Hi, we want our own crop-spraying drone for the small growers and spray contractors who buy from our web shop. Today they walk their plots with a knapsack sprayer. It carries 20 L (20 kg) of liquid and has to spray all of it on one charge: 0.14 h of flight, at no more than 5.5 kW in a full hover. Electrics are 52 V nominal and never over 60 V. Droplets must be adjustable from the remote, from 100 to 400 µm. It should hold its height over the crop and see what is ahead. Full, I want thrust of at least 1.8 times its weight. People will abort and land it full, so it must take a landing at twice its full weight, and stand full on a 15° slope.

It goes out by carrier, boxes get dropped, and returns are what hurts us. With the rotor blades packed loose it must fit a space of 1,250 × 650 × 750 mm. Between fields it rides in a van with its blades on, on a floor of 2.4 × 1.2 m, and one person makes it ready without tools. At most 35 kg with its battery and no liquid. It lives with pesticide and fertiliser and gets hosed down every evening, so the tank must come out for cleaning without tools. People fill it from a canister, standing on either side. Owners should be able to change a broken blade or arm with ordinary hand tools.

We plan 20,000 a year. It sells at 6,500 dollars, so parts and assembly together can't pass 2,600. The factory is a die caster and plastics moulder with hand assembly. It has no composites shop and no unscrewing moulds.

## Design

**What the brief asks of the machine**

1. **Loads.** I design for the 35 kg allowed ready to fly. The pieces may add up to about 34.5 kg without leads and hoses, so some weight has to come off. With 20 kg of liquid that is 55 kg, or 540 N, so each of four rotors hovers at 135 N. A thrust of 1.8 times the weight needs 243 N a rotor; I design for 280 N. A landing at twice the weight puts 1,080 N on the gear. Emptying 20 L in 0.14 h takes 2.4 L/min.

**Rotors sized for 5.5 kW**

2. **Four rotors of 1,350 mm.** Ideal hover power is T^1.5/√(2ρA) = 3.4 kW. At an assumed 62% overall efficiency that is 5.5 kW. Rotors of 1,220 mm would take 5.5 × 1,350/1,220 = 6.1 kW, and 1,350 mm is the most that fits between front and rear motors 1,377 mm apart. Six rotors of 914 mm need 4.1/0.62 = 6.6 kW and two more drives, so they lose on power and on cost.

3. **Direct-drive motors, 10 N·m rated and 20 N·m peak.** Hover takes about 1,210 W at the shaft at 1,325 rpm, which is 8.7 N·m. Full thrust at 1,910 rpm takes 8.7 × (1,910/1,325)² = 18.1 N·m. A stack of 20 mm, with 8 and 16 N·m, would fall short of both, so it is 25 mm long. That leaves a tenth at the peak.

4. **Fourteen cells, 51.8 V and 20 Ah.** Full charge is 14 × 4.2 = 58.8 V, below 60 V. The flight uses 5.5 × 0.14 = 0.77 kWh of 1.04 kWh.

5. **Moulded blades in glass-filled nylon.** Carbon blades would have to be bought. Each blade pivots between two clamp plates on an 8 mm bolt, with friction washers, so it swings in for transport.

**Getting a two-metre aircraft into a box**

6. **Arms that fold flat along the body.** The motors stand 2.0 m apart on the diagonal. Arms that fold down lose: they are 710 mm long from pins at 409 and 467 mm, so they would reach at least 243 mm below the ground. The front arms lie 58 mm above the rear ones, because a folded front tube must pass over the rear hinge, which takes 33 + 20 = 53 mm.

7. **Bought carbon tubes, 40 × 2 mm.** At the socket's mouth the moment is 280 N × 607 mm = 170 N·m, or 79 MPa. The same tube in aluminium weighs 0.41 kg against 0.23 kg.

8. **Cast fork and socket on a 10 mm pin.** At the pin the moment is 199 N·m. Two bushes 43 mm apart take 4.6 kN each, which is 51 MPa on 10 × 9 mm; they are rated for 80 MPa. Turned over, one hinge serves both hands, so one fork, one socket and one lever fit all four corners.

9. **A hook lever that passes centre, with a spring bolt as second lock.** A screwed collar on the tube would be cheaper, but it can be left loose. The hook holds the arm against a urethane-tipped stop screw with an estimated 800 N. At 38 mm from the pin that gives 30 N·m, against the motor's 20 N·m. The hook takes up only the last 0.2 mm, so the user first presses the arm home with about 43 N at the motor.

**A frame that also carries the wires**

10. **Two die-cast rails and two cross members of one hollow profile.** Four M6 screws pass each fork and the rail and end in the member's own screw ports. An arm's lift puts 162 N·m on the joint, or 2.1 kN a screw over the 38 mm between rows.

11. **Power spreads from the nose.** Hover draws 106 A and full thrust about 320 A for seconds. Two potted copper bars feed one plug per arm. Every cable hole on the way leaves 24 mm, so the plug passes and an arm can be changed whole. The rear arms also carry an 8 mm hose.

**Liquid in, droplets out**

12. **A blow-moulded HDPE tank between the rails.** It has a filler on each side. Four rubber grommets snap onto studs on the load cells, so it lifts out by hand. The liquid sits about 60 mm ahead of the rotors' centre, so emptying it moves the balance by some 22 mm, which the rotors can trim.

13. **Spinning discs under the rear motors.** With pressure nozzles, a change from 100 to 400 µm means other tips. A 76 mm disc gives about 3.8/ω × √(σ/ρD): 100 µm near 11,200 rpm and 400 µm near 2,800 rpm. At 1.2 L/min it needs 0.02 kg/s × 1,173 rad/s × (0.038 m)² = 0.034 N·m, against 0.06 rated.

14. **Two magnetic-drive pumps in one housing under the tank.** They need no shaft seal. The impeller's tip runs at 17.6 m/s, worth about 1.5 bar; the anti-drip valves open at 0.35 bar.

**Landing full**

15. **Two bent tube loops that lean out 13.5°, with a track of 462 mm.** The feet lie 342 mm ahead of and behind the middle, so that it also stands half folded. Taking the leg alone, 270 N on a foot acts 128 mm from the leg socket's mouth. That is 35 N·m, or about 92 MPa in the 20 × 1.5 mm tube, against a yield near 240 MPa.

**Making, at 20,000 a year**

- Die-cast A380: rails, forks, sockets, levers, motor mounts and bells. They have draft throughout and are machined at their fits, seats and threads. Powder coat keeps fertiliser off all but those machined faces, which need a sealer.
- Extruded 6061: cross members and catch blocks, then sawn and drilled.
- Injection moulded: blades, pods, nose, pumps and caps. The cap's thread is under 1 mm high, so it strips off a plain core.
- Stamped: deck, battery tray, blade clamps and busbars.
- Headed and ground: hinge pins, latch pins, blade bolts and motor shafts.
- Bought: tubes, stators and magnet rings, controllers, battery, pump drives, radars, camera and flight controller. The front radar sees obstacles; the one under the battery tray holds height.

**Assembly**

1. Screw rails, members and forks together, then add the gear.
2. Fit load cells, cable ducts, battery lock, guides and tray.
3. Build the deck, pot the busbars and screw it to the front member.
4. Build each arm on the bench, pin it in its fork and set the stop screw.
5. Close the nose. Press the tank onto its studs and plug it in.
6. Fit matched blades, then the battery.

**Service**

- A blade comes off after its rotor's two locknuts and the upper clamp. Both blades of a rotor are changed together, as a matched pair.
- An arm comes out after its two pins, its plugs in the nose and, at the rear, its hose.
- The spray module's fuse on the power board is an 80 V type; a 32 V car fuse must not replace it. It is soldered in, so that no car fuse fits; a blown one means a board repair.
- Fold one side before the other, front arm first. Someone will fold both front arms while both rear arms are open. The weight then lies an estimated 240 mm behind the middle, or 315 mm with battery and tank out. Feet that end at 290 mm would let it tip over its tail; these bear out to about 375 mm. On a slope, fold it with battery and tank in place.

**Check against the brief**

The model below doesn't yet have the stiffer arms and the lower weight that this text calls for; both hold up its release.

- 20 L: met, with the level about 65 mm below the tank's top.
- 0.14 h and 5.5 kW: to be tested, and the power is missed by estimate. There is no margin on power: at the 35 kg allowed, the hover takes the whole 5.5 kW. At the 35.8 kg estimated with leads and hoses, it takes 5.5 × (55.8/55)^1.5 = 5.6 kW, which is over the limit, and stiffer arms add to that. The weight must end below 35 kg, or the drive must beat 62%.
- 52 V, under 60 V: met, 58.8 V.
- 100 to 400 µm: to be tested. At 100 µm the disc's rated torque passes only about 2.1 L/min a side.
- Height hold and obstacle sensing: to be tested.
- Thrust of 1.8 times the weight: 2.1 by calculation; to be tested, because the motors run near their peak torque.
- Landing at twice the weight: to be tested. The loops pass by calculation with four feet down; on two, the tube takes 184 MPa beside a bolt hole, which has to be worked out; the moulded leg sockets, which take 35 N·m on four feet and 69 N·m on two, and the tank lugs' welds need a drop test.
- 15° slope: met. Even with the weight as high as the front arms it tips at about 25°.
- Carton: met, about 1,100 × 570 × 675 mm with the levers shut, in 1,250 × 650 × 750 mm. The loose blades, 659 mm long, lie in the 75 mm above.
- Dropped box: to be tested. A folded front arm leaves its rest at an estimated 15 N at the motor, and a rear arm its clip at about 50 N, so the packing must hold both. The battery ships as class 9 dangerous goods and needs a UN 38.3 test.
- Van: met, about 2.2 × 0.87 m of the 2.4 × 1.2 m, with the blades trailing outward.
- Ready without tools, tank out without tools, filling from either side: met. Levers, blades and battery lock work by hand; the tank pulls off its studs at about 100 N; each side has a filler. One person lifting it from the van isn't shown: it is about 28 kg without its battery, so grips or a ramp must be designed.
- 35 kg: missed by estimate; to be weighed. The pieces may add up to about 34.5 kg, and leads and hoses to about 1.3 kg, which makes 35.8 kg. Stiffer arms add to that, and above 35 kg the hover passes 5.5 kW. A battery of 18 Ah would save about 0.8 kg and still hold 0.93 kWh for the flight's 0.77 kWh; what the stiffer arms add has to be saved elsewhere.
- Pesticide and hosing: to be tested. The power board in the nose is bare in the model and first needs a coating or housing.
- Changing a blade or arm with hand tools: met, with a spanner, hex keys and pliers.
- 2,600 dollars: not costed. Four rotors, hinge parts shared by all corners, one member profile, moulded blades and bent loops serve it. Prices of bought parts and the time to build 80,000 arms a year by hand are still needed.

One more weak spot: I estimate the arm's first bending mode near 20 Hz, and the rotors turn at 17 to 22 Hz between an empty and a full hover. The two blades of a rotor are therefore matched to 0.1 g, and a built arm needs a tap test. A chipped or caked blade undoes the matching and could shake an arm until it breaks in flight, so the arm must be stiffened until its mode lies clear above the rotors' hover speeds, and clear of the 35 to 44 Hz at which their blades pass. The larger tube and socket that this takes, their weight and the front arms' greater height above the rear ones have to be worked out.

design.py (build123d, millimetres) builds the pieces and their assembly, and ends with product, the parts list, where each made piece names the folder of its shop programs. Its other words: bodies: what moves as one, the first standing still; joins: how the copies of a body hold; joints: a tree, each at 0 in the pose drawn; stops: copies that meet at the end of a range; springs: their two ends; cables: drawn only; order: each copy with the way it comes from, and how far; show: about six seconds of the product at work; carries: the load of its use; yearly: how many are made in a year; spec: the ratings, loads, sizes and flows of such a product; drives: what moves each axis; tools: tool points with their payload; balances: it walks, flies, swims or balances. Part 1 of 4:

FILE: design.py
"""Folding agricultural spraying quadcopter: 20 L tank, four 53 inch rotors, two centrifugal atomizers."""
from functools import cache
from math import atan2, copysign, cos, degrees, dist, radians, sin, tan

from build123d import *


# Layout. The nose points to -y; the front arms lie above the rear arms so that the pairs fold past each other.
PIN_X, PIN_Y = 181, 232
FRONT_Z, REAR_Z = 467, 409
ARM_ANGLE, ARM_LENGTH = 40, 710
FOLD = 127
BLADE_ANGLE = 54
CORNERS = [(1, -1), (-1, -1), (1, 1), (-1, 1)]
SIDES = (1, -1)

# Die castings and mouldings
SHUT_OFF = 3.5  # where the halves of a mould slide onto each other
DIE_DRAFT = 1.5
CORE_DRAFT = 2.5
SLIDE_DRAFT = 0.8
STOCK = 0.4  # on the faces that are machined

# Frame: two die-cast rails and two cross members of hollow profile
MEMBER_Y = 211
MEMBER_W = 56
MEMBER_H = 66
MEMBER_WALL = 3
MEMBER_FLANGE = 4.5
PORT, PORT_BOSS = 19, 5  # screw ports, from the middle of the section
RAIL_X = 139
RAIL_T = 14
RAIL_SEAT = 1
RAIL_CROWN = 11  # the rounded outer face, from the line of the rail's screws
RAIL_ROUND = 5.5
RAIL_WALL = 3.5
SEAT_PLAY = 0.35
SEAT_END = 250
RAIL_LOW = 417
RAIL_HIGH = 459
RAIL_FOOT = 372
RAIL_TAIL = 480
# It is cored from the inner side. Ribs of its beam: y, and their width low and high, where they take screws
RAIL_RIBS = [(-156.5, 9, 3), (-140.5, 5, 11), (-121, 8, 3), (-100, 3, 9), (-57, 3, 3), (-14, 3, 3), (29, 3, 9), (50, 9, 3), (71, 3, 9), (122, 3, 3),
             (140, 10, 3), (157, 3, 3)]
RAIL_POCKETS = [[(-180, 419), (-171, 421), (-161, 421), (-158, 455), (-162, 459), (-180, 497)],
                [(-256, 376), (-226, 376), (-226, 430), (-236, 430), (-266, 394), (-266, 388.5), (-256, 388.5)],
                [(-223, 376), (-196, 376), (-196, 387.5), (-184.5, 387.5), (-182.5, 430), (-223, 430)],
                [(158.5, 421), (171, 421), (180, 418), (180, 446), (205.5, 446), (202.5, 476), (197, 476), (171, 456), (158.5, 455.5)],
                [(208.5, 446), (230.5, 446), (227.5, 476), (211.5, 476)],
                [(233.5, 446), (284, 446), (290, 459), (290, 468), (283, 468), (283, 476), (236.5, 476)],
                [(258, 388.5), (266.5, 388.5), (266.5, 409), (282, 443), (258, 443)]]
RAIL_FACE, MEMBER_END = RAIL_X + RAIL_T / 2, RAIL_X - RAIL_T / 2 + RAIL_SEAT
MEMBER_FACE = MEMBER_Y + MEMBER_W / 2
PORT_D = 27  # every cable hole; its bush leaves 24, so that an XT90 plug passes
BUSH_WALL = 1.5
BORE_SHIFT = 4  # of the cable bore in rail and fork toward the fold pin, clear of the folded socket
HOSE_HOLE = 14
FRONT_PORTS = (56, 24)  # to a front arm and a rear arm
SIDE_PORT = 116
HOSE_PORT = 74
DECK_SCREW, TRAY_BOLTS = 95, [(x, y) for x in (-44, 0, 44) for y in (-9, 9)]
CLIP_Y = 140
CLIP_W = 18
CLIP_T = 6
CLIP_JAW = 8  # with the mouth, it holds about 50 N at the motor
CLIP_MOUTH = 31
CLIP_SCREW = 33
REST_SCREW = -40  # a folded front arm lies in a low rest
REST_T = 8.5
REST_LIP = 4  # it holds about 15 N at the motor
CELL_Y = (-121, 50)  # load cells, each a beam on two feet with a button in its middle
CELL_LENGTH = 52
CELL_FOOT = 4
CELL_H = 6
CELL_SCREW = 21
BUTTON_D = 8
BUTTON_NECK = 6.2  # a grommet in the tank's lug snaps into it
GROMMET_D = 14
LUG_T = 10  # the tank's lugs, which stand on the cells
TANK_LUG = (-20, -15, 10, 15)
LUG_WALL = 2.5
DUCT_Y = (-131, 60)  # cable duct along each rail
DUCT_W, DUCT_H, DUCT_T = 30, 40, 1.5
CELLS = [(s * RAIL_X, y) for s in SIDES for y in CELL_Y]
ROD_Y, ROD_LENGTH = -156, 136
POST_Y = 232
POST_H = 68
POST_SCREWS = (-25, 55)

# Arm hinge, about the fold pin: x along the arm, which folds toward +y
TUBE_D = 40
TUBE_WALL = 2
TUBE_START = 33
FORK_SLOT = 52.2
FORK_R = 29
FORK_ROUND = (5.5, 9, 15)  # of its plates' rims, its flange's corners and its closed side
FORK_WALL = 6
FORK_STOP = 47
FORK_PAD = (40, 65, 100)  # the cutter that faces the plates inside: its distance and angle from the pin, and its diameter
FLANGE_T = 7
FLANGE_SEAT = 2.2
FLANGE_SPOT = 11.5
SOCKET_W = 48
SOCKET_H = 52
SOCKET_ROOT = 30
SOCKET_END = 103
# The socket's knuckle. Rows: x, reach toward the fold, half height and corner radius
KNUCKLE = [(SOCKET_ROOT, 25.5, 31.5, 19), (42, 26.4, 33, 20), (54, 27.4, 33, 21), (65, 27.8, 32, 22), (73, 27.1, 29.5, 22), (78, 25.8, 26.5, 22), (80, 24, 24.2, 22)]
KNUCKLE_POCKETS = [(-19, -13.5), (-10, -2), (2, 10), (13.5, 23)]  # between its ribs
KNUCKLE_RIBS = (33.5, 72)
KNUCKLE_GATE = (62, 27.3)  # a flat where the gate is trimmed
SLEEVE_D = 46.6
EAR_R = 20
EAR_GAP = 34
PIN_D = 10
BUSH_D = 12
PEG_X, PEG_TOP = 52, 30  # two pegs pin the tube and leave its bore free
STOP_X, STOP_Y = 38, -SOCKET_W / 2 - 1  # a screw sunk in the fork's wall is the open arm's stop, and sets how tight the latch draws
STOP_SCREW = 8
STOP_TIP = (8, 2.5)  # its urethane tip is the latch's spring
STOP_SQUEEZE = 0.45  # about 800 N
LATCH_PIN = (58, -45)
LEVER_PIN = (70, -44)
LATCH_D = 6
LEVER_THROW = 90
LUG_R = 7.5
LUG_LOW = 19.5
LUG_HIGH = 26
LEVER_H = 38
LEVER_SLOT = 14
LEVER_PLAY = 0.35
LEVER_END = 174
LEVER_TIP = 14
HOOK_THROW = 3  # eccentricity
HOOK_OVER = 20  # degrees past centre
HOOK_WRAP = 42  # degrees
HOOK_R = 19.5
CATCH_X = 176
CATCH_LENGTH = 38
CATCH_Y = -28.5
CATCH_OUT = -34
CATCH_D = 6
CATCH_BORE = 26
CATCH_TRAVEL = 6
CATCH_NOSE = 5.5
CATCH_PLAY = 0.5
CATCH_RIVET = 33
BOLT_LENGTH = 19
BOLT_BEVEL = (3.5, 5.2)  # along and across the bolt, on the side that the lever comes from
KNOB_AT = 10
MILLED_R = 6.5  # inside corners, for a 12 mm cutter
BOND = 0.1  # epoxy between the tube and its fittings
DOWEL_HOLE = LATCH_D - 0.02  # reamed, for an m6 dowel

# Motor pod, about the motor's axis at the height of the tube: x outward
MOUNT_TOP = 27
MOUNT_T = 7
MOUNT_W = 64
MOUNT_END = 36
MOUNT_RIB = 9
CLAMP_IN = -114
CLAMP_OUT = -46
CLAMP_R = 24
CLAMP_EAR = 10
CLAMP_SLIT = 1.5
CLAMP_Y = 26.5
CLAMP_SCREWS = (-95, -59)
MOUNT_PEG, PEG_SEAT = -56, 24.5
LEAD_HOLE = -84
LEAD_BUSH = 9.5  # its bush reaches through mount and tube
FOOT_PCD = 52
MOTOR_D = 116
MOTOR_LOW = 35
MOTOR_TOP = 83
HUB_D = 44
BASE_D = 68
STACK_LOW = 41
STACK_HIGH = 66
STATOR_D = 106
TEETH = 36
POLES = 42
BEARING_Z = (25, 58)  # 6002
SHAFT_D = 15
BEARING_D = 32
BEARING_W = 9
SHAFT_HEAD = 20
RING_TOP = 74
RING_WALL = 2
LID_T = 1.5
BELL_HUB = 40
BELL_TOP = 85
SPOKES = 8
SPOKE_W = 7
LID_PCD = 92
HUB_SCREWS = [(x, y) for x in (-7, 7) for y in (-13, 13)]
BLADE_PIVOT = 32
ROOT_R = 16
ROOT_T = 10
SHANK_T, BLADE_T = 9.8, 6.4  # the shank leaves the root almost flush and tapers to the blade
FLUTE_W, FLUTE_PITCH, FLUTE_DEPTH = 2.2, 7, 5.6
FLUTE_X = (8, 52)
GATE_FLAT = 0.2 - ROOT_R  # behind the root, where the gate is trimmed
BLADE_BOLT = 8
WASHER_T = 1
BLADE_BUSH = (12, 9.8)
WAVE_H = 0.7  # the wave washer that sets the blade's friction, 1.6 high when free
LOWER_T = 6
UPPER_T = 4
CLAMP_WINDOWS = [(12, (0, 0))] + [(7, (x, y)) for x in (-15, 15) for y in (-9, 9)]
BLADE_Z = BELL_TOP + LOWER_T + WASHER_T + ROOT_T / 2
UPPER_Z = BLADE_Z + ROOT_T / 2 + WASHER_T
ROTOR_R, BLADE_FOLD = 675, (-130, 140)
# Blade sections: distance from the pivot, leading edge, trailing edge, pitch angle, thickness, rise
# The pitch gives a rotor 135 N at 1325 rpm and 280 N at 1910 rpm
BLADE_ROWS = [
    (8, 13, -13, 0, SHANK_T, 0),
    (ROOT_R, 15, -15, 0, SHANK_T, 0),
    (30, 16, -19, 2, 8, -0.4),
    (55, 19, -36, 13, BLADE_T, 2),
    (82, 23, -51, 19, BLADE_T, 6.5),
    (130, 27, -49, 20, BLADE_T, 5.5),
    (247, 31, -45, 18.5, BLADE_T, 2.5),
    (369, 29, -35, 15.5, 6.2, 1),
    (490, 24, -28, 13, 4.9, 0),
    (590, 18, -22, 11, 3.5, -1),
    (ROTOR_R - BLADE_PIVOT, 11, -20, 9.5, 2.7, -3),
]
BLADE_SECTION = [(0, 0), (0.06, 0.56), (0.25, 0.96), (0.56, 0.92), (1, 0)]  # shares of the chord and of the thickness
ESC_IN = -126
ESC_OUT = -62
ESC_W = 68
ESC_TOP = 55
ESC_SCREWS = [(x, y) for x in (-108, -72) for y in (-27, 27)]
POD_WALL = 2
POD_R = 3
POD_SEAM = 20
POD_TOP = 34
POD_FLOOR = -30
POD_FOOT = -36
POD_RIM = [(70, 29, 22), (36, 64, 26), (-38, 63, 26), (-68, 43, 20), (-128, 41, 10)]
POD_BASE = [(60, 22, 16), (29, 50, 20), (-28, 49, 20), (-60, 35, 20), (-119, 33, 8)]
POD_CROWN = [(58, 24, 18), (28, 57, 22), (-36, 57, 22), (-66, 41, 20), (-126, 39, 9)]
POD_TOE = [(56, 19, 12), (42, 33, 5), (34.5, 33, 4.5)]
POD_HEEL = [(-86, 27, 5), (-115, 27, 6)]
GUARD = [(34, 35, 3), (-17, 35, 10), (-26, 22, 8)]  # under the front pods, where the rear ones carry the stalk
DRAINS = [(46, 0, POD_FOOT), (-102, 0, POD_FOOT), (-56, 0, POD_FLOOR), (0, 42, POD_FLOOR), (0, -42, POD_FLOOR)]
STANDPIPE = 8
POD_SCREWS = [(26, 24), (26, -24), (-34, 15), (-34, -15)]
COLLAR_SCREW = (-36, 52)
WELL_FLOOR = 2.5
TUBE_END = ARM_LENGTH + CLAMP_OUT

# Atomizer, in the pod's coordinates
STALK_D = 24
STALK_FLANGE = 60
STALK_T = 3.5
STALK_PCD = 50
STALK_END = -176
STALK_SPIGOT = 32
HOSE_X = 17.5
HOUSING_D = 42
HOUSING_LOW = -224
NECK_D = 30
NECK_END = -237
SPINNER_D = 28
SPINNER_TOP = -186
SPINNER_LOW = -208
SPINNER_SCREW = -197
SPINNER_SHAFT = 5
CHAMBER_TOP = -213.5
INLET_Z = -218.5
DISC_D = 76
DISC_Z = -241
WELL_D = 44
WELL_Z = -250
DISC_HUB = (-243, -234)
VANES = 24

# Nose. Rows: y, then x and z of the ridge, the valley, the brow and the shoulder
NOSE_WALL = 2.5
NOSE_DRAFT = 1.2
NOSE_R = 4
NOSE_SEAM = 400
NOSE_NOTCH = -274
TRAY_FLOOR = 384
CHEEK_Z = 362
NOSE_PLAN = [(38, -449), (56, -434), (135, -384), (161, -355)]
NOSE_ROWS = [
    (-230, (54, 567), (73, 557), (128, 558), (139, 554)),
    (-305, (49, 545), (68, 534), (130, 525), (150, 514)),
    (-380, (44, 507), (62, 493), (133, 467), (166, 438)),
    (-455, (38, 455), (55, 435), (136, 395), (183, 345)),
]
COVER_SCREWS, COVER_BOLT = [(-76, -406), (76, -406)], (58, 516)
TRAY_SCREWS = [(s * x, y) for s in SIDES for x, y in ((132, -296), (110, -356))]
LAP = (1.2, 1.8)  # the tray's lip in the cover's rebate
DECK_T = 2
DECK_Z = 402
DECK_W = 224
DECK_TOP = 523
DECK_NOSE = [(DECK_W / 2, -248), (120, -248), (137, -273), (155, -273, 3), (155, -304, 6),
             (120, -366, 6), (60, -396, 6), (48, -422, 6)]
WING_X, WING_ANGLE = 116, 55  # the deck's wings shut the nose beside the hinges
WING = [(68, 407.5), (68, 484), (46, DECK_TOP)]  # its free edge: length along the wing, and height
NOSE_BACK = -MEMBER_FACE + NOSE_WALL + (DECK_TOP - NOSE_SEAM) * tan(radians(NOSE_DRAFT))
RADAR_W = 52
RADAR_Y = -400
RADAR_LOW = 332
CAMERA_Y = -403
CAMERA_Z = 300
RADAR_SCREWS = [(x, RADAR_Y + y) for x in (-17, 17) for y in (-11, 11)]
GIMBAL_SCREWS = [(-13, -373), (13, -373)]
BAR_MID, BAR_PITCH = -277, 17  # busbars
BAR_W = 14
BAR_T = 3
BAR_POST = 6
BAR_HOLES = (76, -98)  # one bar lies end for end, so that neither lug crosses the other pole
BAR_END = 8
PLUG_X = [s * x for x in FRONT_PORTS for s in SIDES] + [0]
PLUG_H, PLUG_PITCH, PLUG_PIN = 30, 11, 4.5  # XT90
CASE = (220, 39, 21.5)  # in which the busbars are potted
CASE_WALL = 2
CASE_SCREW = (116, -7)
BAR_Y = [BAR_MID + s * BAR_PITCH / 2 for s in SIDES]
BAR_Z = DECK_Z + DECK_T + BAR_POST
BOARD = (120, 68)
BOARD_Y = -335
BOARD_T = 1.6
BOARD_HOLES = [(x, y) for x in (-55, 55) for y in (-29, 29)]
BOARD_PLUGS = {"supply": (0, 25), "spray": (38, 25), "pilot": (0, 8), "sensors": (0, -8), "radio": (4, -24), "position": (-7, -24)}
BOARD_FUSE = (38, 8)  # the spray module's
MODULE = (40, 54, 15.5)
MODULE_X = 84
MODULE_Y = -328
MODULE_SCREW = 22
PILOT_Y = -394  # flight controller
PILOT_SCREWS = [(x, y) for x in (-33, 33) for y in (-16, 16)]
DAMPER_H = 8

# Tank. Each facet is given by three points of its right half
TANK_WALL = 3
TANK_R = 10
TANK_LOW = 169
TANK_BACK = 53
TANK_RECESS = 64
SHOULDER_Z = RAIL_HIGH + CELL_H + LUG_T
TANK_UPPER = [
    [(163, 0, 585), (163, 50, 585), (152, 0, SHOULDER_Z)],
    [(0, 0, 626), (50, 0, 626), (0, -110, 626)],
    [(60, 0, 626), (60, -110, 626), (163, 0, 596)],
    [(0, -128, 625), (50, -128, 625), (0, -220, 572)],
    [(0, -220, 572), (50, -220, 572), (0, -220, 540)],
    [(0, -220, 546), (50, -220, 546), (0, -175, 501)],
    [(134, -220, 560), (163, -150, 586), (155, -200, 505)],
    [(0, 36, 620), (50, 36, 620), (0, 114, 490)],
    [(0, 112, 490), (50, 112, 490), (0, 112, 480)],
    [(0, 0, SHOULDER_Z), (50, 0, SHOULDER_Z), (0, 50, SHOULDER_Z)],
]
TANK_LOWER = [
    [(114, 0, 300), (114, 50, 300), (114, 0, 400)],
    [(0, -170, 300), (50, -170, 300), (0, -170, 400)],
    [(0, TANK_BACK, 300), (50, TANK_BACK, 300), (0, TANK_BACK, 400)],
    [(0, 0, TANK_LOW), (50, 0, TANK_LOW), (0, 50, TANK_LOW)],
    [(0, 0, 540), (50, 0, 540), (0, 50, 540)],
    [(86, -170, 300), (114, -140, 300), (86, -170, 400)],
    [(86, -170, 270), (64, -170, TANK_LOW), (114, -106, 215)],
    [(114, 18, 300), (80, 56, 300), (114, 18, 400)],
]
FILLER = (117, -83, 642)
FILLER_TILT = 10
FILLER_D = 80
FILLER_BORE = 64
FILLER_H = 20
CAP_D = 96
CAP_H = 25
FILLER_PAD = -3
FILLER_PITCH = 6  # a coarse thread, as on canisters
FILLER_ROOT = 76.6
NECK_THREAD = (7.5, 1.5)  # its start and turns
THREAD_TIP = 0.8
THREAD_PLAY = 0.15
SUMP_Y = 28
SUMP_PLAN = (18, 28)  # half sizes of the two flanges
SUMP_D = 29
SUMP_T = 9
SUMP_HOLE = 25
SUMP_BORE = 21
SUMP_SCREW = 22
PUMP_WALL = 3
PUMP_FACE = 46
PUMP_SIDE = 41
PUMP_COLLAR = 6.5
PUMP_TOP = 13  # the housing's flange, above the pumps' axis
PUMP_FLANGE = 4
VOLUTE_D = 34
VOLUTE_T = 12
EYE_D = 13
PUMP_END = 115
PUMP_SCREW = 16.5
OUTLET = (38, 26, 9)
FITTING_H = 12  # it passes the battery as the tank lifts out
LEVEL_PORT = (22, 16, 0)
PUMP_Z = TANK_LOW - SUMP_T - PUMP_TOP

# Battery bay
BATTERY_W = 208
BATTERY_Y = (68, 178)
BATTERY_H = 168
GUIDE_X = 52
GUIDE_LENGTH = 92
GUIDE_NOSE = 20
SLOT_FLARE = 2.5
LOCK_BLOCK = (38, 50, 18)
LOCK_D = 12
LOCK_BORE = 47
LOCK_REAMED = 39
LOCK_LENGTH = 40
LOCK_BITE = 6.5  # of the bolt in the battery
LOCK_TRAVEL = 8
LOCK_KNOB = 26
LOCK_SCREWS = [(x, y) for x in (-14, 14) for y in (-9, 9)]
FLOOR_T = 3
BATTERY_Z = REAR_Z - MEMBER_H / 2
FLOOR = BATTERY_Z - FLOOR_T
SOCKET_Y = 90
SOCKET_SCREW = 38
METER_Y = 136
METER_SCREW = 26
HEIGHT_Y = 248  # the altimeter looks down between the hoses and the rear brace, 25 degrees clear of both
HEIGHT_SCREWS = [(s * 22, HEIGHT_Y) for s in SIDES]
FLOOR_SCREWS = [(s * x, y) for x, y in ((SOCKET_SCREW, SOCKET_Y), (METER_SCREW, METER_Y)) for s in SIDES]

# Landing gear. The loop lies in a plane that leans out; its corners are (y, z)
LEG_D = 20
LEG_WALL = 1.5
LEG_BEND = 40
LEG_LEAN = 13.5
TRACK = 462
FOOT_D = 30
FOOT_Y = 342  # far enough out to stand with only the front arms folded
FOOT_LENGTH = 86
LOOP = [(218, RAIL_FOOT), (372, 126), (480, FOOT_D / 2), (280, FOOT_D / 2), (106, 102)]
LEG_SEAT = 10
LEG_BOSS = 42
LEG_BOLT = 32
LEG_HOLE = 4.2
LEG_FLANGE = 5
LEG_SLEEVE = 8
LEG_SCREWS = (190, 262)
BRACE_D = 16
BRACE_Z = 164
BRACE_SEAT = 14
TEE_HALF = 28
TEE_REACH = 42
TEE_BOLTS = (-19, 32)
TEE_PAD = 13.5
TEE_GAP = 0.4

X, Y, Z = Vector(1, 0, 0), Vector(0, 1, 0), Vector(0, 0, 1)
PITCH = {3: 0.5, 4: 0.7, 5: 0.8, 6: 1, 8: 1.25, 10: 1.5, 12: 1.75}
CORE = {3: 2.5, 4: 3.3, 5: 4.2, 6: 5, 8: 6.8, 10: 8.5, 12: 10.2}
CLEAR = {3: 3.4, 4: 4.5, 5: 5.5, 6: 6.6, 8: 9}
SUNK_LEAD = 2.35  # countersink for an M4 head to ISO 10642


def polar(r, angle, centre=(0, 0)):
    return centre[0] + r * cos(radians(angle)), centre[1] + r * sin(radians(angle))


def ring(d, count, start=0):
    return [polar(d / 2, start + 360 * k / count) for k in range(count)]


STALK_SCREWS = [polar(STALK_PCD / 2, a) for a in (60, 120, 240, 300)]


def outline(points, plane=Plane.XY):
    """A polygon on a plane; a third number rounds that corner."""
    if sum(a[0] * b[1] - a[1] * b[0] for a, b in zip(points, points[1:] + points[:1])) < 0:
        points = points[::-1]
    face = Face(Wire.make_polygon([p[:2] for p in points]))
    for p in points:
        if len(p) > 2 and p[2] > 0:
            face = face.fillet_2d(p[2], [face.vertices().sort_by_distance((p[0], p[1], 0))[0]])
    return plane * face


def about_x(half):
    return half + [(p[0], -p[1], *p[2:]) for p in half[::-1] if p[1]]


def about_y(half):
    return half + [(-p[0], *p[1:]) for p in half[::-1] if p[0]]


def rectangle(x0, y0, x1, y1, r=0):
    return [(x0, y0, r), (x1, y0, r), (x1, y1, r), (x0, y1, r)]


def inset(points, by):
    """The polygon with every side moved inward."""
    way = 1 if sum(a[0] * b[1] - a[1] * b[0] for a, b in zip(points, points[1:] + points[:1])) > 0 else -1
    out = []
    for a, p, b in zip(points[-1:] + points[:-1], points, points[1:] + points[:1]):
        u, v = Vector(p[0] - a[0], p[1] - a[1]).normalized(), Vector(b[0] - p[0], b[1] - p[1]).normalized()
        step = Z.cross(u + v) * (way * by / (1 + u.dot(v)))
        convex = 1 if u.cross(v).Z * way > 0 else -1
        out.append((p[0] + step.X, p[1] + step.Y, *(max(r - convex * by, 0.3) if r else 0 for r in p[2:])))
    return out


def level(z):
    return Plane.XY.offset(z)


def across(y):
    """The plane at y with x and z as its coordinates; its normal points to -y."""
    return Plane.XZ.offset(-y)


def block(x0, y0, z0, x1, y1, z1):
    return Solid.make_box(abs(x1 - x0), abs(y1 - y0), abs(z1 - z0), Plane((min(x0, x1), min(y0, y1), min(z0, z1))))


def rod(at, along, d, length, end_d=None):
    plane = Plane(at, z_dir=along)
    return Solid.make_cone(d / 2, end_d / 2, length, plane) if end_d is not None else Solid.make_cylinder(d / 2, length, plane)


def cut(*tools):
    add(list(tools), mode=Mode.SUBTRACT)


def hole(at, along, d, depth, lead=0):
    """A plain hole from a face, with a 45 degree lead-in or countersink."""
    cut(rod(at, along, d, depth), *([rod(at, along, d + 2 * lead, lead, d)] if lead else []))


def blind_thread(at, along, m, depth):
    """It is drilled two pitches deeper."""
    return rod(at, along, m, depth) + rod(at, along, CORE[m], depth + 2 * PITCH[m])


def tapped(*sizes):
    cut(blind_thread(*sizes))


def turn(profile, mode=Mode.ADD):
    """Revolves a profile of (radius, z) about the z axis."""
    revolve(outline(profile, Plane.XZ), Axis.Z, mode=mode)


def tube_profile(bore, d, z0, z1):
    return rectangle(bore / 2, z0, d / 2, z1)


def taper(*sections):
    return Solid.make_loft([face.outer_wire() for face in sections], ruled=True)


def lean(depth, angle=DIE_DRAFT):
    return abs(depth) * tan(radians(angle))


def drafted(plan, z0, z1, angle=DIE_DRAFT, r=0, plane=Plane.XY):
    """The plan at z0, narrowing by its draft toward z1, where its edges are rounded by r."""
    body = taper(outline(plan, plane.offset(z0)), outline(inset(plan, lean(z1 - z0, angle)), plane.offset(z1)))
    return body.fillet(r, edges_on(body, plane.offset(z1))) if r else body


def edges_on(body, plane):
    return [edge for edge in body.edges() if all(abs(plane.to_local_coords(edge @ t).Z) < 1e-3 for t in (0, 0.5, 1))]


def boss(at, along, d, length, angle=CORE_DRAFT):
    """A round boss or core pin that narrows by its draft."""
    return rod(at, along, d, length, d - 2 * lean(length, angle))


def rooted(at, d, height, end_d, r):
    """A boss along z with a fillet round its foot, which reaches a little into the floor."""
    profile = [(0, -0.5), (d / 2 + r + 0.2, -0.5), (d / 2 + r + 0.2, 0), (d / 2, 0, r), (end_d / 2, height), (0, height)]
    return Pos(at) * Solid.revolve(outline(profile, Plane.XZ), 360, Axis.Z)


def helix(section, z, lead, turns):
    """A rib of (radius, z) that rises from z by half turns, right-handed."""
    half = Solid.sweep(outline(section, Plane.XZ), Wire([Edge.make_helix(lead, lead / 2, section[0][0])]), is_frenet=True)
    return [Location((0, 0, z + k * lead / 2), (0, 0, 180 * k)) * half for k in range(round(2 * turns))]


def towards(at, way):
    """The place of a part whose z axis points that way."""
    return Plane(at, z_dir=way).location


def hexagon(across_flats, z):
    return outline(ring(across_flats / cos(radians(30)), 6), level(z))


def flatted(d, flat, z):
    """A D section: the flat lies that far from the axis."""
    return Face(Wire.make_circle(d / 2, level(z))) & outline(rectangle(-d, -d, flat, d), level(z))


# Nose

def nose_plan(back):
    return about_y(NOSE_PLAN + [(NOSE_PLAN[-1][0], back)])


@cache
def nose_body(wall):
    """The nose's form, or the room that lies one wall inside it."""
    sections = []
    for k, (y, *points) in enumerate(NOSE_ROWS):
        drop = wall * (1.04, 1.12, 1.24, 1.42)[k]
        *top, (x, z) = points
        half = [(px - wall * 0.2, pz - drop) for px, pz in top] + [(x - wall * 0.85, z - drop * 0.6), (x - wall * 1.05 + 0.3 * (z - 300), 300)]
        sections.append(Wire.make_polygon([(px, y, pz) for px, pz in about_y(half)]))
    plan = [(*p, 8) for p in nose_plan(NOSE_BACK)]
    low, high = NOSE_SEAM - wall, 580
    set_back = lambda z: wall + (z - NOSE_SEAM) * tan(radians(NOSE_DRAFT))
    body = Solid.make_loft(sections) & taper(*(outline(inset(plan, set_back(z)), level(z)) for z in (low, high)))
    return blended(body, NOSE_R - wall, above=NOSE_SEAM + 1)


def nose_notch():
    """Room for the hinge forks and the front cross member."""
    top = FRONT_Z + MEMBER_H / 2 + 5
    return Solid.extrude(outline([(NOSE_NOTCH - lean(NOSE_SEAM - 370, SHUT_OFF), 370), (NOSE_NOTCH + lean(top - NOSE_SEAM, SHUT_OFF), top, 8), (-220, top),
                                  (-220, 370)], Plane.YZ.offset(-200)), X * 400)


COVER_HOLES = [((s * COVER_BOLT[0], NOSE_BACK, COVER_BOLT[1]), -Y, CLEAR[4], 8) for s in SIDES]


@cache
def make_nose_cover(drilled=True):
    with BuildPart() as part:
        add(nose_body(0))
        cut(nose_body(NOSE_WALL), nose_notch())
        extrude(outline(inset([(*p, 8) for p in nose_plan(NOSE_BACK)], LAP[0]), level(NOSE_SEAM)), LAP[1] + 0.2, mode=Mode.SUBTRACT)
        for x, y in COVER_SCREWS:
            add(rod((x, y, NOSE_SEAM), Z, 5.6, 80, 7.1) & nose_body(NOSE_WALL / 2))
            cut(rod((x, y, NOSE_SEAM), Z, 2.4, 12, 2.1))
        if drilled:
            cut(*(rod(*h) for h in COVER_HOLES))
    return part.part


@cache
def tray_body(wall):
    # Height, set-back and corner radius of chin and rim
    rows = [(TRAY_FLOOR + wall, 6.4 + 0.6 * wall, 12), (NOSE_SEAM - 2 + 0.2 * wall, 0.04 + wall, 8), (NOSE_SEAM + wall, wall * 0.98, 8)]
    body = taper(*(outline(inset([(*p, r) for p in nose_plan(NOSE_NOTCH)], by), level(z)) for z, by, r in rows))
    body = blended(body, NOSE_R - wall, below=TRAY_FLOOR + wall + 1)
    for s in SIDES:
        cheek = lambda z, f: outline(inset(rectangle(s * (RADAR_W / 2 + 1 + f), -419 + 9 * f, s * (62 - 20 * f), -350 - 22 * f, 6), wall * 1.2),
                                     level(z))
        body += blended(taper(cheek(CHEEK_Z + wall, 1), cheek(TRAY_FLOOR + wall, 0)), NOSE_R - wall, below=CHEEK_Z + wall + 1)
    return blended(body, NOSE_WALL / 2, below=TRAY_FLOOR + wall + 1)


@cache
def make_nose_tray():
    with BuildPart() as part:
        add(tray_body(0))
        extrude(outline(inset([(*p, 8) for p in nose_plan(NOSE_NOTCH)], LAP[0] + 0.1), level(NOSE_SEAM)), LAP[1])
        cut(tray_body(NOSE_WALL))
        for places, top, m in ((TRAY_SCREWS, DECK_Z, 4), (COVER_SCREWS, NOSE_SEAM, 3)):  # screw wells
            for x, y in places:
                add(rooted((x, y, TRAY_FLOOR + NOSE_WALL), 13, top - TRAY_FLOOR - NOSE_WALL, 12.2, NOSE_WALL / 2))
                cut(rod((x, y, TRAY_FLOOR), Z, 9, top - TRAY_FLOOR - NOSE_WALL, 8.4), rod((x, y, top - NOSE_WALL), Z, CLEAR[m], NOSE_WALL))
        for x, y in RADAR_SCREWS + GIMBAL_SCREWS:
            hole((x, y, TRAY_FLOOR), Z, CLEAR[3], NOSE_WALL)
        for y in (RADAR_Y, GIMBAL_SCREWS[0][1]):  # sensor leads
            hole((0, y, TRAY_FLOOR), Z, 10, NOSE_WALL)
    return part.part


# Tank

def faceted(facets, centre, wall):
    """The body inside the facets and their mirror images, with rounded edges."""
    body = block(-300, -400, 0, 300, 300, 800)
    for points in facets:
        a, b, c = map(Vector, points)
        normal = (b - a).cross(c - a).normalized()
        normal *= 1 if normal.dot(a - Vector(centre)) > 0 else -1
        for s in SIDES if abs(normal.X) > 1e-6 else (1,):
            way = Vector(s * normal.X, normal.Y, normal.Z)
            body = body.split(Plane(Vector(s * a.X, a.Y, a.Z) - way * wall, z_dir=way), keep=Keep.BOTTOM)
    return body.fillet(TANK_R - wall, body.edges())


def filler(s):
    return Location((s * FILLER[0], *FILLER[1:]), (0, s * FILLER_TILT, 0))


def blended(body, r, above=-999, below=999):
    """The body with every sharp edge rounded whose middle lies between two heights."""
    sides = {}
    for face in body.faces():
        for edge in face.edges():
            sides.setdefault(edge, []).append(face.normal_at(edge @ 0.5))
    return body.fillet(r, [edge for edge, normals in sides.items() if normals[0].get_angle(normals[-1]) > 2 and above < (edge @ 0.5).Z < below])


@cache
def tank_body(wall):
    """The tank's form, or the room that lies one wall inside it."""
    recess = rectangle(-BATTERY_W / 2 - 5, TANK_RECESS, BATTERY_W / 2 + 5, 200, 12)  # for the battery
    saddle, groove = about_y([(22, 616, 20), (62, 636)]), about_y([(29, -162, 8), (47, -180)])
    channel = lambda shape, plane: Solid.extrude(outline(inset(shape, -wall), plane), plane.z_dir * 600)
    upper = blended(faceted(TANK_UPPER, (0, -50, 550), wall) - channel(recess, level(100)), 6 - wall)
    upper = blended(upper - channel(saddle, across(100)), 8 - wall)
    lower = blended(faceted(TANK_LOWER, (0, -50, 300), wall) - channel(groove, level(100)), 6 - wall)
    r, top, neck = CAP_D / 2 - 2 - wall, FILLER_PAD - wall, FILLER_ROOT / 2 - wall
    pad = Solid.revolve(outline([(0, -60), (r, -60), (r, top, 6 - wall), (neck, top, 1 + wall), (neck, FILLER_H - wall, max(1 - wall, 0)), (0, FILLER_H - wall)],
                                Plane.YZ), 360, Axis.Z)
    return blended(blended(upper + lower, 3 + wall) + [filler(s) * pad for s in SIDES], 2 + wall, below=FILLER[2])


def thread_section(root, crest):
    """A rib with 30 degree flanks, sunk a little into the wall that carries it."""
    foot, tip = root + copysign(0.5, root - crest), THREAD_TIP / 2
    return [(foot, -tip - lean(foot - crest, 30)), (crest + copysign(0.05, root - crest), -tip), (crest, tip), (foot, tip + lean(foot - crest, 30))]


def neck_threads():
    start, turns = NECK_THREAD
    return [filler(s) * rib for s in SIDES for rib in helix(thread_section(FILLER_ROOT / 2, FILLER_D / 2), start, FILLER_PITCH, turns)]


@cache
def make_tank():
    with BuildPart() as part:
        add([tank_body(0), *neck_threads()])
        cut(tank_body(TANK_WALL), *(filler(s) * rod((0, 0, FILLER_H), -Z, FILLER_BORE, 8) for s in SIDES))
        hole((0, SUMP_Y, TANK_LOW), Z, SUMP_HOLE, 8)
    return part.part


@cache
def make_tank_lug():
    """A cup that is hot-plate welded under the tank's unbroken wall. Its floor stands on a load cell, and it holds the grommet."""
    plan = rectangle(*TANK_LUG, 5)
    with BuildPart() as part:
        add(drafted(plan, LUG_T, 0, 1, 3))
        cut(drafted(inset(plan, LUG_WALL), LUG_T, LUG_WALL, 1, 1.3))
        add(boss((0, 0, LUG_WALL), Z, GROMMET_D + 4.2, LUG_T - LUG_WALL, 1))
        cut(boss((0, 0, LUG_T), -Z, GROMMET_D + 0.3, LUG_T - LUG_WALL, 1))
        hole((0, 0, 0), Z, BUTTON_D + 1, LUG_WALL, 1)
    return part.part


CAP_CORE = 78.6  # its thread stands 1 high, so that it strips off the mould's core
CAP_SEAT = CAP_H - 3
BREATHER_D = 4
CAP_LEDGE = FILLER_H - 0.5  # the neck presses the gasket by 0.5


@cache
def make_filler_cap():
    r, bore, crest = CAP_D / 2, FILLER_D / 2 + THREAD_PLAY, CAP_CORE / 2
    skirt, (start, turns) = FILLER_D / 2 + 3, NECK_THREAD
    with BuildPart() as part:
        turn([(skirt + 0.3, 0), (skirt, CAP_H, 2), (9, CAP_H), (8, CAP_H + 4, 1), (0, CAP_H + 4), (0, CAP_H + 1.5), (6, CAP_H + 1.5), (7, CAP_SEAT),
              (bore - 0.05, CAP_SEAT), (bore + 0.2, 0)])
        add(helix(thread_section(bore, crest), start - THREAD_TIP - lean(FILLER_D / 2 - crest, 30) - 0.05, FILLER_PITCH, turns))
        grip = taper(outline(rectangle(skirt - 1, -2, r, 2, 1.2)), outline(rectangle(skirt - 1, -1.6, r - 0.4, 1.6, 1.2), level(CAP_H - 4)))
        add([Rot(0, 0, 30 * k) * grip for k in range(12)])
        crown = taper(outline(rectangle(8, -1.3, skirt - 4, 1.3), level(CAP_H - 1)), outline(rectangle(8, -1, skirt - 6, 1), level(CAP_H + 2.5)))
        add([Rot(0, 0, 90 * k) * crown for k in range(4)])
        add([rod((x, y, CAP_H - 1), Z, 4.4, 3.5, 3.4) for x, y in ring(60, 4, 45)])
        hole((0, 0, CAP_H), Z, BREATHER_D, 4)
    return part.part


# Motor pod

def pod_section(half, z, by=0):
    return outline(inset(about_x(half), by), level(z))


def blend(a, b, f):
    return [tuple(u + (v - u) * f for u, v in zip(p, q)) for p, q in zip(a, b)]


@cache
def pod_body(wall):
    height = POD_SEAM - POD_FLOOR
    body = taper(pod_section(blend(POD_BASE, POD_RIM, wall / height), POD_FLOOR + wall, wall),
                 pod_section(blend(POD_BASE, POD_RIM, 1 + wall / height), POD_SEAM + wall, wall))
    feet = [taper(pod_section(foot, POD_FOOT + wall, wall + 1), pod_section(foot, POD_FLOOR + wall, wall)) for foot in (POD_TOE, POD_HEEL)]
    body = blended(body, POD_R - wall, below=0) + [blended(foot, POD_R - 1 - wall / 2, below=POD_FLOOR - 1) for foot in feet]
    return body if wall else blended(body, POD_WALL / 2, below=0)


def pod_notch():
    """For the arm tube."""
    r = TUBE_D / 2 + 0.5
    return Solid.extrude(outline(about_y([(r - lean(r, SHUT_OFF), -r, r - 0.5), (r + lean(30, SHUT_OFF), 30)]), Plane.YZ.offset(CLAMP_IN + 4)), X * -60)


@cache
def make_pod_cover():
    floor, top, fillet_r = POD_FLOOR + POD_WALL, MOUNT_TOP - MOUNT_T, POD_WALL / 2
    with BuildPart() as part:
        add(pod_body(0))
        cut(pod_body(POD_WALL), pod_notch())
        for x, y in POD_SCREWS:  # screw wells
            add(rooted((x, y, floor), 13.6, top - floor, 12, fillet_r))
            cut(rod((x, y, POD_FLOOR), Z, 9.6, top - POD_FLOOR - WELL_FLOOR, 8), rod((x, y, top - WELL_FLOOR), Z, CLEAR[4], WELL_FLOOR))
        for s in SIDES:
            x, y = COLLAR_SCREW[0], s * COLLAR_SCREW[1]
            add(rod((x, y, POD_FLOOR), Z, 7, POD_SEAM - POD_FLOOR, 6) & pod_body(POD_WALL / 2))
            cut(rod((x, y, POD_SEAM), -Z, 2.4, 11, 2.2))
        for x, y in STALK_SCREWS:  # for the stalk or the guard
            add(rooted((x, y, floor), 7, 10, 6.6, fillet_r))
            cut(rod((x, y, POD_FLOOR), Z, 2.9, 10 + POD_WALL, 2.7))
        for x, d in ((0, 12), (HOSE_X, 10)):  # lead and hose leave through standpipes, so that water goes to the drains
            add(rooted((x, 0, floor), d + 4, STANDPIPE, d + 3.6, fillet_r))
            cut(rod((x, 0, POD_FLOOR), Z, d, POD_WALL + STANDPIPE, d + 0.4))
        cut(*(rod(drain, Z, 5, POD_WALL) for drain in DRAINS))
    return part.part


def guard_body(wall):
    return taper(pod_section(GUARD, POD_FOOT + wall, wall + 1), pod_section(GUARD, POD_FLOOR, wall))


@cache
def make_pod_guard():
    seat = POD_FLOOR - WELL_FLOOR
    with BuildPart() as part:
        add(guard_body(0))
        cut(guard_body(POD_WALL), rod((0, 0, POD_FOOT), Z, 5, POD_WALL))
        for x, y in STALK_SCREWS:  # screw wells
            add(rod((x, y, POD_FOOT + 1), Z, 11.4, POD_FLOOR - POD_FOOT - 1, 11))
            cut(rod((x, y, POD_FOOT), Z, 7.8, seat - POD_FOOT, 7.4), rod((x, y, seat), Z, 3.8, WELL_FLOOR))
    return part.part


@cache
def collar_body(wall):
    height = POD_TOP - POD_SEAM
    body = taper(pod_section(blend(POD_RIM, POD_CROWN, -wall / height), POD_SEAM - wall, wall * 1.2),
                 pod_section(blend(POD_RIM, POD_CROWN, 1 - wall / height), POD_TOP - wall, wall * 1.2))
    return blended(body, POD_R - wall, above=POD_SEAM + 1)


def collar_slot():
    """For the speed controller."""
    return drafted(rectangle(-170, -ESC_W / 2 - 1.5, -20, ESC_W / 2 + 1.5), POD_TOP + 1, POD_SEAM, SHUT_OFF)


@cache
def make_pod_collar():
    with BuildPart() as part:
        add(collar_body(0))
        cut(collar_body(POD_WALL), rod((0, 0, POD_TOP - POD_WALL - 1), Z, MOTOR_D - 22, 5))
        cut(collar_slot())
        for s in SIDES:  # screw wells
            x, y = COLLAR_SCREW[0], s * COLLAR_SCREW[1]
            add(rod((x, y, POD_SEAM), Z, 9.6, POD_TOP - POD_SEAM, 10.2) & collar_body(POD_WALL / 2))
            cut(rod((x, y, POD_SEAM + WELL_FLOOR), Z, 6.2, 14, 6.8), rod((x, y, POD_SEAM), Z, CLEAR[3], WELL_FLOOR))
    return part.part


def blade_rows(count=33):
    """The sections, closer together at root and tip, on smooth curves through the given ones."""
    rates = [[(v - u) / (b[0] - a[0]) for u, v in zip(a, b)] for a, b in zip(BLADE_ROWS, BLADE_ROWS[1:])]
    slopes = [rates[0], *([2 * p * q / (p + q) if p * q > 0 else 0 for p, q in zip(a, b)] for a, b in zip(rates, rates[1:])), rates[-1]]
    for i in range(count):
        x = BLADE_ROWS[0][0] + (BLADE_ROWS[-1][0] - BLADE_ROWS[0][0]) * (1 - cos(radians(180 * i / (count - 1)))) / 2
        k = max(j for j in range(len(rates)) if BLADE_ROWS[j][0] <= x)
        h = BLADE_ROWS[k + 1][0] - BLADE_ROWS[k][0]
        t = (x - BLADE_ROWS[k][0]) / h
        yield [(1 + 2 * t) * (1 - t) ** 2 * a + t * (1 - t) ** 2 * h * p + t * t * (3 - 2 * t) * b + t * t * (t - 1) * h * q
               for a, b, p, q in zip(*BLADE_ROWS[k:k + 2], *slopes[k:k + 2])]


def blade_line(row, side, hand):
    """The upper (1), lower (-1) or mean (0) line of a section, from the leading edge."""
    x, lead, trail, pitch, thick, rise = row
    edge = 0.6 + max(thick - BLADE_T, 0)  # the shank grows square toward the root
    points = []
    for f, share in BLADE_SECTION:
        y = lead + (trail - lead) * f
        camber = 0.12 * (lead - trail) * f * (1 - f) * min(pitch / 12, 1)
        half = edge + (thick / 2 - edge) * share
        points.append(Vector(x, hand * y, rise + y * tan(radians(pitch)) + camber + side * half))
    return Edge.make_spline(points, parameters=[0, 0.17, 0.42, 0.7, 1])


def blade_flutes():
    """Root and shank are cored from below by flutes that run with the load: along the blade and round the bush."""
    (start, end), r = FLUTE_X, 1.5 * FLUTE_PITCH
    with BuildPart() as part:
        with BuildSketch(level(-ROOT_T / 2)):
            with BuildLine(mode=Mode.PRIVATE) as path:
                Line((end, r), (0, r))
                CenterArc((0, 0), r, 90, 180)
                Line((0, -r), (end, -r))
            SlotArc(path.wire(), FLUTE_W)
            with Locations(((start + end) / 2, 0)), GridLocations(0, FLUTE_PITCH, 1, 2):
                SlotCenterToCenter(end - start, FLUTE_W)
        extrude(amount=FLUTE_DEPTH, taper=DIE_DRAFT)
    return part.part


def blade(hand):
    """A blade along x that moves toward +y (hand 1) or -y."""
    sections = []
    for row in blade_rows():
        upper, lower = (blade_line(row, side, hand) for side in SIDES)
        sections.append(Wire([upper, Edge.make_line(upper @ 1, lower @ 1), lower, Edge.make_line(lower @ 0, upper @ 0)]))
    with BuildPart() as part:
        turn([(0, -ROOT_T / 2), (ROOT_R - 0.3, -ROOT_T / 2), (ROOT_R, 0), (ROOT_R - 0.3, ROOT_T / 2), (0, ROOT_T / 2)])
        add(Solid.make_loft(sections, ruled=True))
        cut(blade_flutes())
        split(bisect_by=Plane.YZ.offset(GATE_FLAT))
        hole((0, 0, -ROOT_T / 2), Z, BLADE_BUSH[0], ROOT_T)
    return part.part


@cache
def make_blade_ccw():
    return blade(1)


@cache
def make_blade_cw():
    return blade(-1)


# Landing gear

def on_loop(y, z, s=1):
    """The point of the right or left loop's plane at y and z."""
    return Vector(s * (TRACK / 2 - (z - FOOT_D / 2) * tan(radians(LEG_LEAN))), y, z)


def leg_way(sx, sy):
    """Down the leg at that corner."""
    return (on_loop(sy * LOOP[1][0], LOOP[1][1], sx) - on_loop(sy * LOOP[0][0], LOOP[0][1], sx)).normalized()


def on_leg(sx, sy, z):
    top, way = on_loop(sy * LOOP[0][0], LOOP[0][1], sx), leg_way(sx, sy)
    return top + way * ((z - top.Z) / way.Z)


def loop_corners():
    half = [on_leg(1, 1, RAIL_FOOT) + leg_way(1, 1) * LEG_SEAT] + [on_loop(*p) for p in LOOP[1:]]
    return [Vector(p.X, -p.Y, p.Z) for p in half] + half[::-1]


def leg_plane(sx, sy, z):
    """On the leg at that height: z down the leg, x toward the other loop, y along the cross bolts."""
    way = leg_way(sx, sy)
    return Plane(on_leg(sx, sy, z), x_dir=X * -sx + way * (sx * way.X), z_dir=way)


def loop_bolts():
    return [leg_plane(1, sy, z).offset(along) for sy in SIDES for z, along in ((RAIL_FOOT, LEG_BOLT), (BRACE_Z, TEE_BOLTS[0]))]


BRACE_WAY = leg_plane(1, 1, BRACE_Z).to_local_coords(on_leg(1, 1, BRACE_Z) - X)
BRACE_HALF = on_leg(1, 1, BRACE_Z).X - BRACE_SEAT


@cache
def make_gear_loop():
    corners = loop_corners()
    with BuildPart() as part:
        with BuildLine() as path:
            FilletPolyline(*corners, radius=LEG_BEND)
        with BuildSketch(Plane(corners[0], z_dir=corners[1] - corners[0])):
            Circle(LEG_D / 2)
            Circle(LEG_D / 2 - LEG_WALL, mode=Mode.SUBTRACT)
        sweep(path=path.wire())
        for bolt in loop_bolts():
            hole(bolt.origin - bolt.y_dir * LEG_D, bolt.y_dir, LEG_HOLE, 2 * LEG_D)
    return part.part


@cache
def make_gear_brace():
    with BuildPart() as part:
        with BuildSketch(Plane.YZ):
            Circle(BRACE_D / 2)
            Circle(BRACE_D / 2 - LEG_WALL, mode=Mode.SUBTRACT)
        extrude(amount=BRACE_HALF, both=True)
        for s in SIDES:
            hole((s * (BRACE_HALF + BRACE_SEAT - TEE_BOLTS[1]), 0, BRACE_D), -Z, LEG_HOLE, 2 * BRACE_D)
    return part.part


TEE_HOLES = [Z * TEE_BOLTS[0], BRACE_WAY * TEE_BOLTS[1]]


def tee_half(side):
    """One of the two shells that the bolts draw onto leg and brace."""
    tip = BRACE_WAY * (TEE_REACH - 6)
    with BuildPart() as part:
        turn([(0, -TEE_HALF), (12.4, -TEE_HALF), (13, 0), (12.4, TEE_HALF), (0, TEE_HALF)])
        add(rod((0, 0, 0), BRACE_WAY, 23, TEE_REACH, 20.6))
        extrude(outline([(11, 2 - TEE_HALF), (19, -18, 20), (tip.X - 2, tip.Z - 9.6), (tip.X + 1.5, tip.Z + 9.6), (21, 11, 20), (11, TEE_HALF - 2)],
                        Plane.XZ), 2.5, both=True)  # web
        for at in TEE_HOLES:
            add(rod(at, Y * side, 10, TEE_PAD, 9))
            hole(at, Y * side, CLEAR[4], TEE_PAD)
        cut(rod(Z * -TEE_HALF, Z, LEG_D, 2 * TEE_HALF), rod(BRACE_WAY * (BRACE_SEAT - 0.5), BRACE_WAY, BRACE_D, TEE_REACH))
        split(bisect_by=Plane(Y * side * TEE_GAP / 2, z_dir=Y * side))
    return part.part


@cache
def make_gear_tee_a():
    return tee_half(1)


@cache
def make_gear_tee_b():
    return tee_half(-1)


def socket_seat(hand):
    """The rail's underside in the coordinates of the leg socket at the corner (1, hand)."""
    return Plane(leg_plane(1, hand, RAIL_FOOT).location.inverse() * level(RAIL_FOOT).location)


def socket_holes(hand):
    seat = socket_seat(hand)
    return [((0, -16 * hand, LEG_BOLT), Y * hand, LEG_HOLE, 32),
            *((seat.from_local_coords((RAIL_X, hand * y, 0)), -seat.z_dir, LEG_SLEEVE, LEG_FLANGE + 3) for y in LEG_SCREWS)]

def leg_socket(hand, drilled=True):
    seat, top = socket_seat(hand), on_leg(1, 1, RAIL_FOOT)
    plan = [(RAIL_X - 8, LEG_SCREWS[0] - 12, 5), (RAIL_X + 8, LEG_SCREWS[0] - 12, 5), (top.X + 19, top.Y - 8, 14), (top.X + 19, top.Y + 16, 14),
            (RAIL_X + 8, LEG_SCREWS[1] + 8, 5),
            (RAIL_X - 10, LEG_SCREWS[1] + 8, 5), (RAIL_X - 13, top.Y - 6, 30)]
    plan = [(x, hand * y, r) for x, y, r in plan]
    with BuildPart() as part:
        add(rod((0, 0, -14), Z, 30, LEG_BOSS + 14, 26).split(seat, keep=Keep.BOTTOM))
        add(taper(outline(plan, seat), Pos(0, 0, LEG_FLANGE / -seat.z_dir.Z) * outline(inset(plan, 0.2), seat)))
        cut(rod((0, 0, LEG_SEAT), Z, LEG_D + 0.1, LEG_BOSS - LEG_SEAT, LEG_D + 0.7), rod((0, 0, LEG_SEAT), -Z, LEG_D - 1.9, 24, LEG_D - 1.2))
        if drilled:
            cut(*(rod(*h) for h in socket_holes(hand)))
    return part.part


SOCKET_R = 15 - 2 * (LEG_BOLT + 14) / (LEG_BOSS + 14)  # of the boss, at its cross bolt


@cache
def make_leg_socket_a():
    return leg_socket(1)


@cache
def make_leg_socket_b():
    return leg_socket(-1)


FOOT_BORE = LEG_D - 1  # stretched over the tube by 5%


@cache
def make_foot():
    half, bore = FOOT_LENGTH / 2, FOOT_BORE / 2
    with BuildPart() as part:
        turn([(bore, -half), (FOOT_D / 2 - 2.5, -half), (FOOT_D / 2, 8 - half, 10), (FOOT_D / 2, half - 8, 10),
              (FOOT_D / 2 - 2.5, half), (bore, half)])
    return part.part


# Frame

PORTS, PORT_THREAD = [(y * PORT, z * PORT) for y in SIDES for z in SIDES], 17
MEMBER_OUTLINE = rectangle(-MEMBER_W / 2, -MEMBER_H / 2, MEMBER_W / 2, MEMBER_H / 2, 2)


def member_room():
    wall, near, far = MEMBER_W / 2 - MEMBER_WALL, PORT - PORT_BOSS, PORT + PORT_BOSS
    quarter = [(wall, near, 1), (near, near, 3), (near, far, 3), (wall, far, 1), (wall, MEMBER_H / 2 - MEMBER_FLANGE, 1)]
    return about_y([(y, -z, r) for y, z, r in quarter[::-1]] + quarter)


def member_holes(front):
    """Place, direction, diameter and depth of each cross hole; those of 4 are tapped."""
    y, z, rib = MEMBER_W / 2, MEMBER_H / 2, MEMBER_W / 2 - PORT + PORT_BOSS
    if front:
        return ([((s * x, -y, 0), Y, PORT_D, MEMBER_WALL + 1) for x in FRONT_PORTS for s in SIDES]
                + [((s * SIDE_PORT, y, 0), -Y, PORT_D, MEMBER_WALL + 1) for s in SIDES]
                + [((s * DECK_SCREW, -y, t * PORT), Y, 4, rib) for s in SIDES for t in SIDES])
    return ([((s * SIDE_PORT, -y, 0), Y, PORT_D, MEMBER_WALL + 1) for s in SIDES] + [((s * HOSE_PORT, 0, -z), Z, HOSE_HOLE, MEMBER_FLANGE) for s in SIDES]
            + [((0, y, 0), -Y, HOSE_HOLE, MEMBER_WALL)]
            + [((s * GUIDE_X, -y, t * PORT), Y, 4, rib) for s in SIDES for t in SIDES] + [((0, y, t * PORT), -Y, 4, rib) for t in SIDES]
            + [((a, b, -z), Z, 4, MEMBER_FLANGE) for a, b in TRAY_BOLTS] + [((a, b, z), -Z, 4, MEMBER_FLANGE) for a, b in LOCK_SCREWS])


def cross_member(front):
    with BuildPart() as part:
        extrude(outline(MEMBER_OUTLINE, Plane.YZ), MEMBER_END, both=True)
        extrude(outline(member_room(), Plane.YZ), MEMBER_END, both=True, mode=Mode.SUBTRACT)
        cut(*(rod((-MEMBER_END, y, z), X, CORE[6], 2 * MEMBER_END) for y, z in PORTS))
        cut(*(rod((s * MEMBER_END, y, z), X * -s, 6, PORT_THREAD) for y, z in PORTS for s in SIDES))
        cut(*(rod(*h) for h in member_holes(front)))
    return part.part


@cache
def make_front_member():
    return cross_member(True)


@cache
def make_rear_member():
    return cross_member(False)


MEMBER_PLACES = [(-MEMBER_Y, FRONT_Z), (MEMBER_Y, REAR_Z)]
CLIP_HOLES = [(-CLIP_Y, REAR_Z + CLIP_SCREW), (CLIP_Y, FRONT_Z + REST_SCREW)]
RAIL_PAD, RAIL_TOE = MEMBER_Y - MEMBER_W / 2, LEG_SCREWS[1] + 8
RAIL_END = POST_Y + POST_SCREWS[1] + 7
# Milled lands on the rail's edges: from y, to y, z, and whether they look up
RAIL_LANDS = [(CELL_Y[0] - CELL_LENGTH / 2, CELL_Y[1] + CELL_LENGTH / 2, RAIL_HIGH, 1), (ROD_Y - 5, DUCT_Y[1], RAIL_LOW, -1),
              (RAIL_PAD, RAIL_END, RAIL_TAIL, 1), (RAIL_PAD, RAIL_TOE, RAIL_FOOT, -1), (-RAIL_TOE, -RAIL_PAD, RAIL_FOOT, -1)]
LAND_R = 6


def rail_seats(s):
    """They key the forks on the outer side (1), and the cross members on the inner."""
    half, start = MEMBER_H / 2 + SEAT_PLAY, RAIL_PAD - (0.5 if s > 0 else MILLED_R)
    return [rectangle(copysign(start, y), z - half, SEAT_END if y > 0 else -RAIL_TOE, z + half, MILLED_R) for y, z in MEMBER_PLACES]


def rail_plan():
    """It lies flat: x is the aircraft's y, y its z, and z points outward."""
    pad, toe, top = RAIL_PAD, RAIL_TOE, FRONT_Z + MEMBER_H / 2 + 3.4
    return [(-MEMBER_FACE - 1, top, 7), (4 - pad, top, 10), (26 - pad, RAIL_HIGH, 12), (pad - 16, RAIL_HIGH, 30), (pad + 12, RAIL_TAIL, 14),
            (RAIL_END, RAIL_TAIL, 7), (RAIL_END, RAIL_TAIL - 22, 20), (toe, RAIL_FOOT + 36, 30), (toe, RAIL_FOOT, 6), (pad, RAIL_FOOT, 6),
            (pad - 5, RAIL_LOW, 12), (5 - pad, RAIL_LOW, 12), (-pad, RAIL_FOOT, 6), (-toe, RAIL_FOOT, 6), (-toe, RAIL_FOOT + 22, 14),
            (-MEMBER_FACE - 1, RAIL_LOW + 12, 12)]


CLIP_SEATS = [rectangle(y - CLIP_W / 2 - 1.3, RAIL_FOOT, y + CLIP_W / 2 + 1.3, RAIL_TAIL, 2) for y, _ in CLIP_HOLES]


@cache
def rail_pockets():
    """Between rim, ribs and bosses; they are shallower behind the seats."""
    half, low, high = RAIL_T / 2, RAIL_LOW + RAIL_WALL, RAIL_HIGH - RAIL_WALL
    deep, shallow = list(RAIL_POCKETS), []
    for (a, a0, a1), (b, b0, b1) in zip(RAIL_RIBS, RAIL_RIBS[1:]):
        bay = [(a + a0 / 2, low), (a + a1 / 2, high), (b - b1 / 2, high), (b - b0 / 2, low)]
        (shallow if abs(abs(a + b) / 2 - CLIP_Y) < CLIP_W else deep).append(bay)
    near, far, rim, ring_r = PORT - 6, PORT + 6, MEMBER_H / 2, PORT_D / 2 + 3
    for (y, z), end in zip(MEMBER_PLACES, (25.5, 44.5)):  # round the fork's screws; u points to the rail's end
        tee = [(-near, ring_r - 1.5), (near, ring_r + 0.5), (near, far), (end, far), (end, rim), (-28, rim), (-28, far), (-near, far)]
        under = tee if y < 0 else tee[:5] + [(-near, rim)]
        sides = [[(-29, -near - 0.5), (BORE_SHIFT - ring_r, 1 - near), (BORE_SHIFT - ring_r, near - 1), (-29, near + 0.5)],
                 *([(far + 0.5, s * 1.5), (far + 0.5, s * (near + 0.5)), (near + 2, s * (near + 0.5)), (BORE_SHIFT + ring_r, s * 1.5)] for s in SIDES)]
        sides += [rectangle(far + 3, 3 - far, end, far - 3)] * (y > 0)
        shallow += [[(y + u * copysign(1, y), z + v) for u, v, *_ in pocket] for pocket in (tee, [(u, -v) for u, v in under], *sides)]
    return [*(drafted([(x, y, 2) for x, y in pocket], -half, face - RAIL_WALL, CORE_DRAFT, 1.2)
              for pockets, face in ((deep, RAIL_CROWN), (shallow, half - RAIL_SEAT)) for pocket in pockets),
            *(boss((y + copysign(BORE_SHIFT, y), z, -half), Z, PORT_D - STOCK, RAIL_T - RAIL_SEAT + STOCK) for y, z in MEMBER_PLACES),
            *(boss((y + a, z + b, -half), Z, CLEAR[6] - STOCK, RAIL_T - RAIL_SEAT + STOCK) for y, z in MEMBER_PLACES for a, b in PORTS),
            *(boss((y, z, -half), Z, CORE[5] - 0.2, RAIL_T, DIE_DRAFT) for y, z in CLIP_HOLES)]


def rail_pins(s):
    """A slide from each edge cores the threaded holes."""
    return [boss(Vector(at) - along * 8, along, CORE[m], depth + 2 * PITCH[m] + 8, SLIDE_DRAFT) for at, along, m, depth in rail_edge_holes() if along.Y * s < 0]
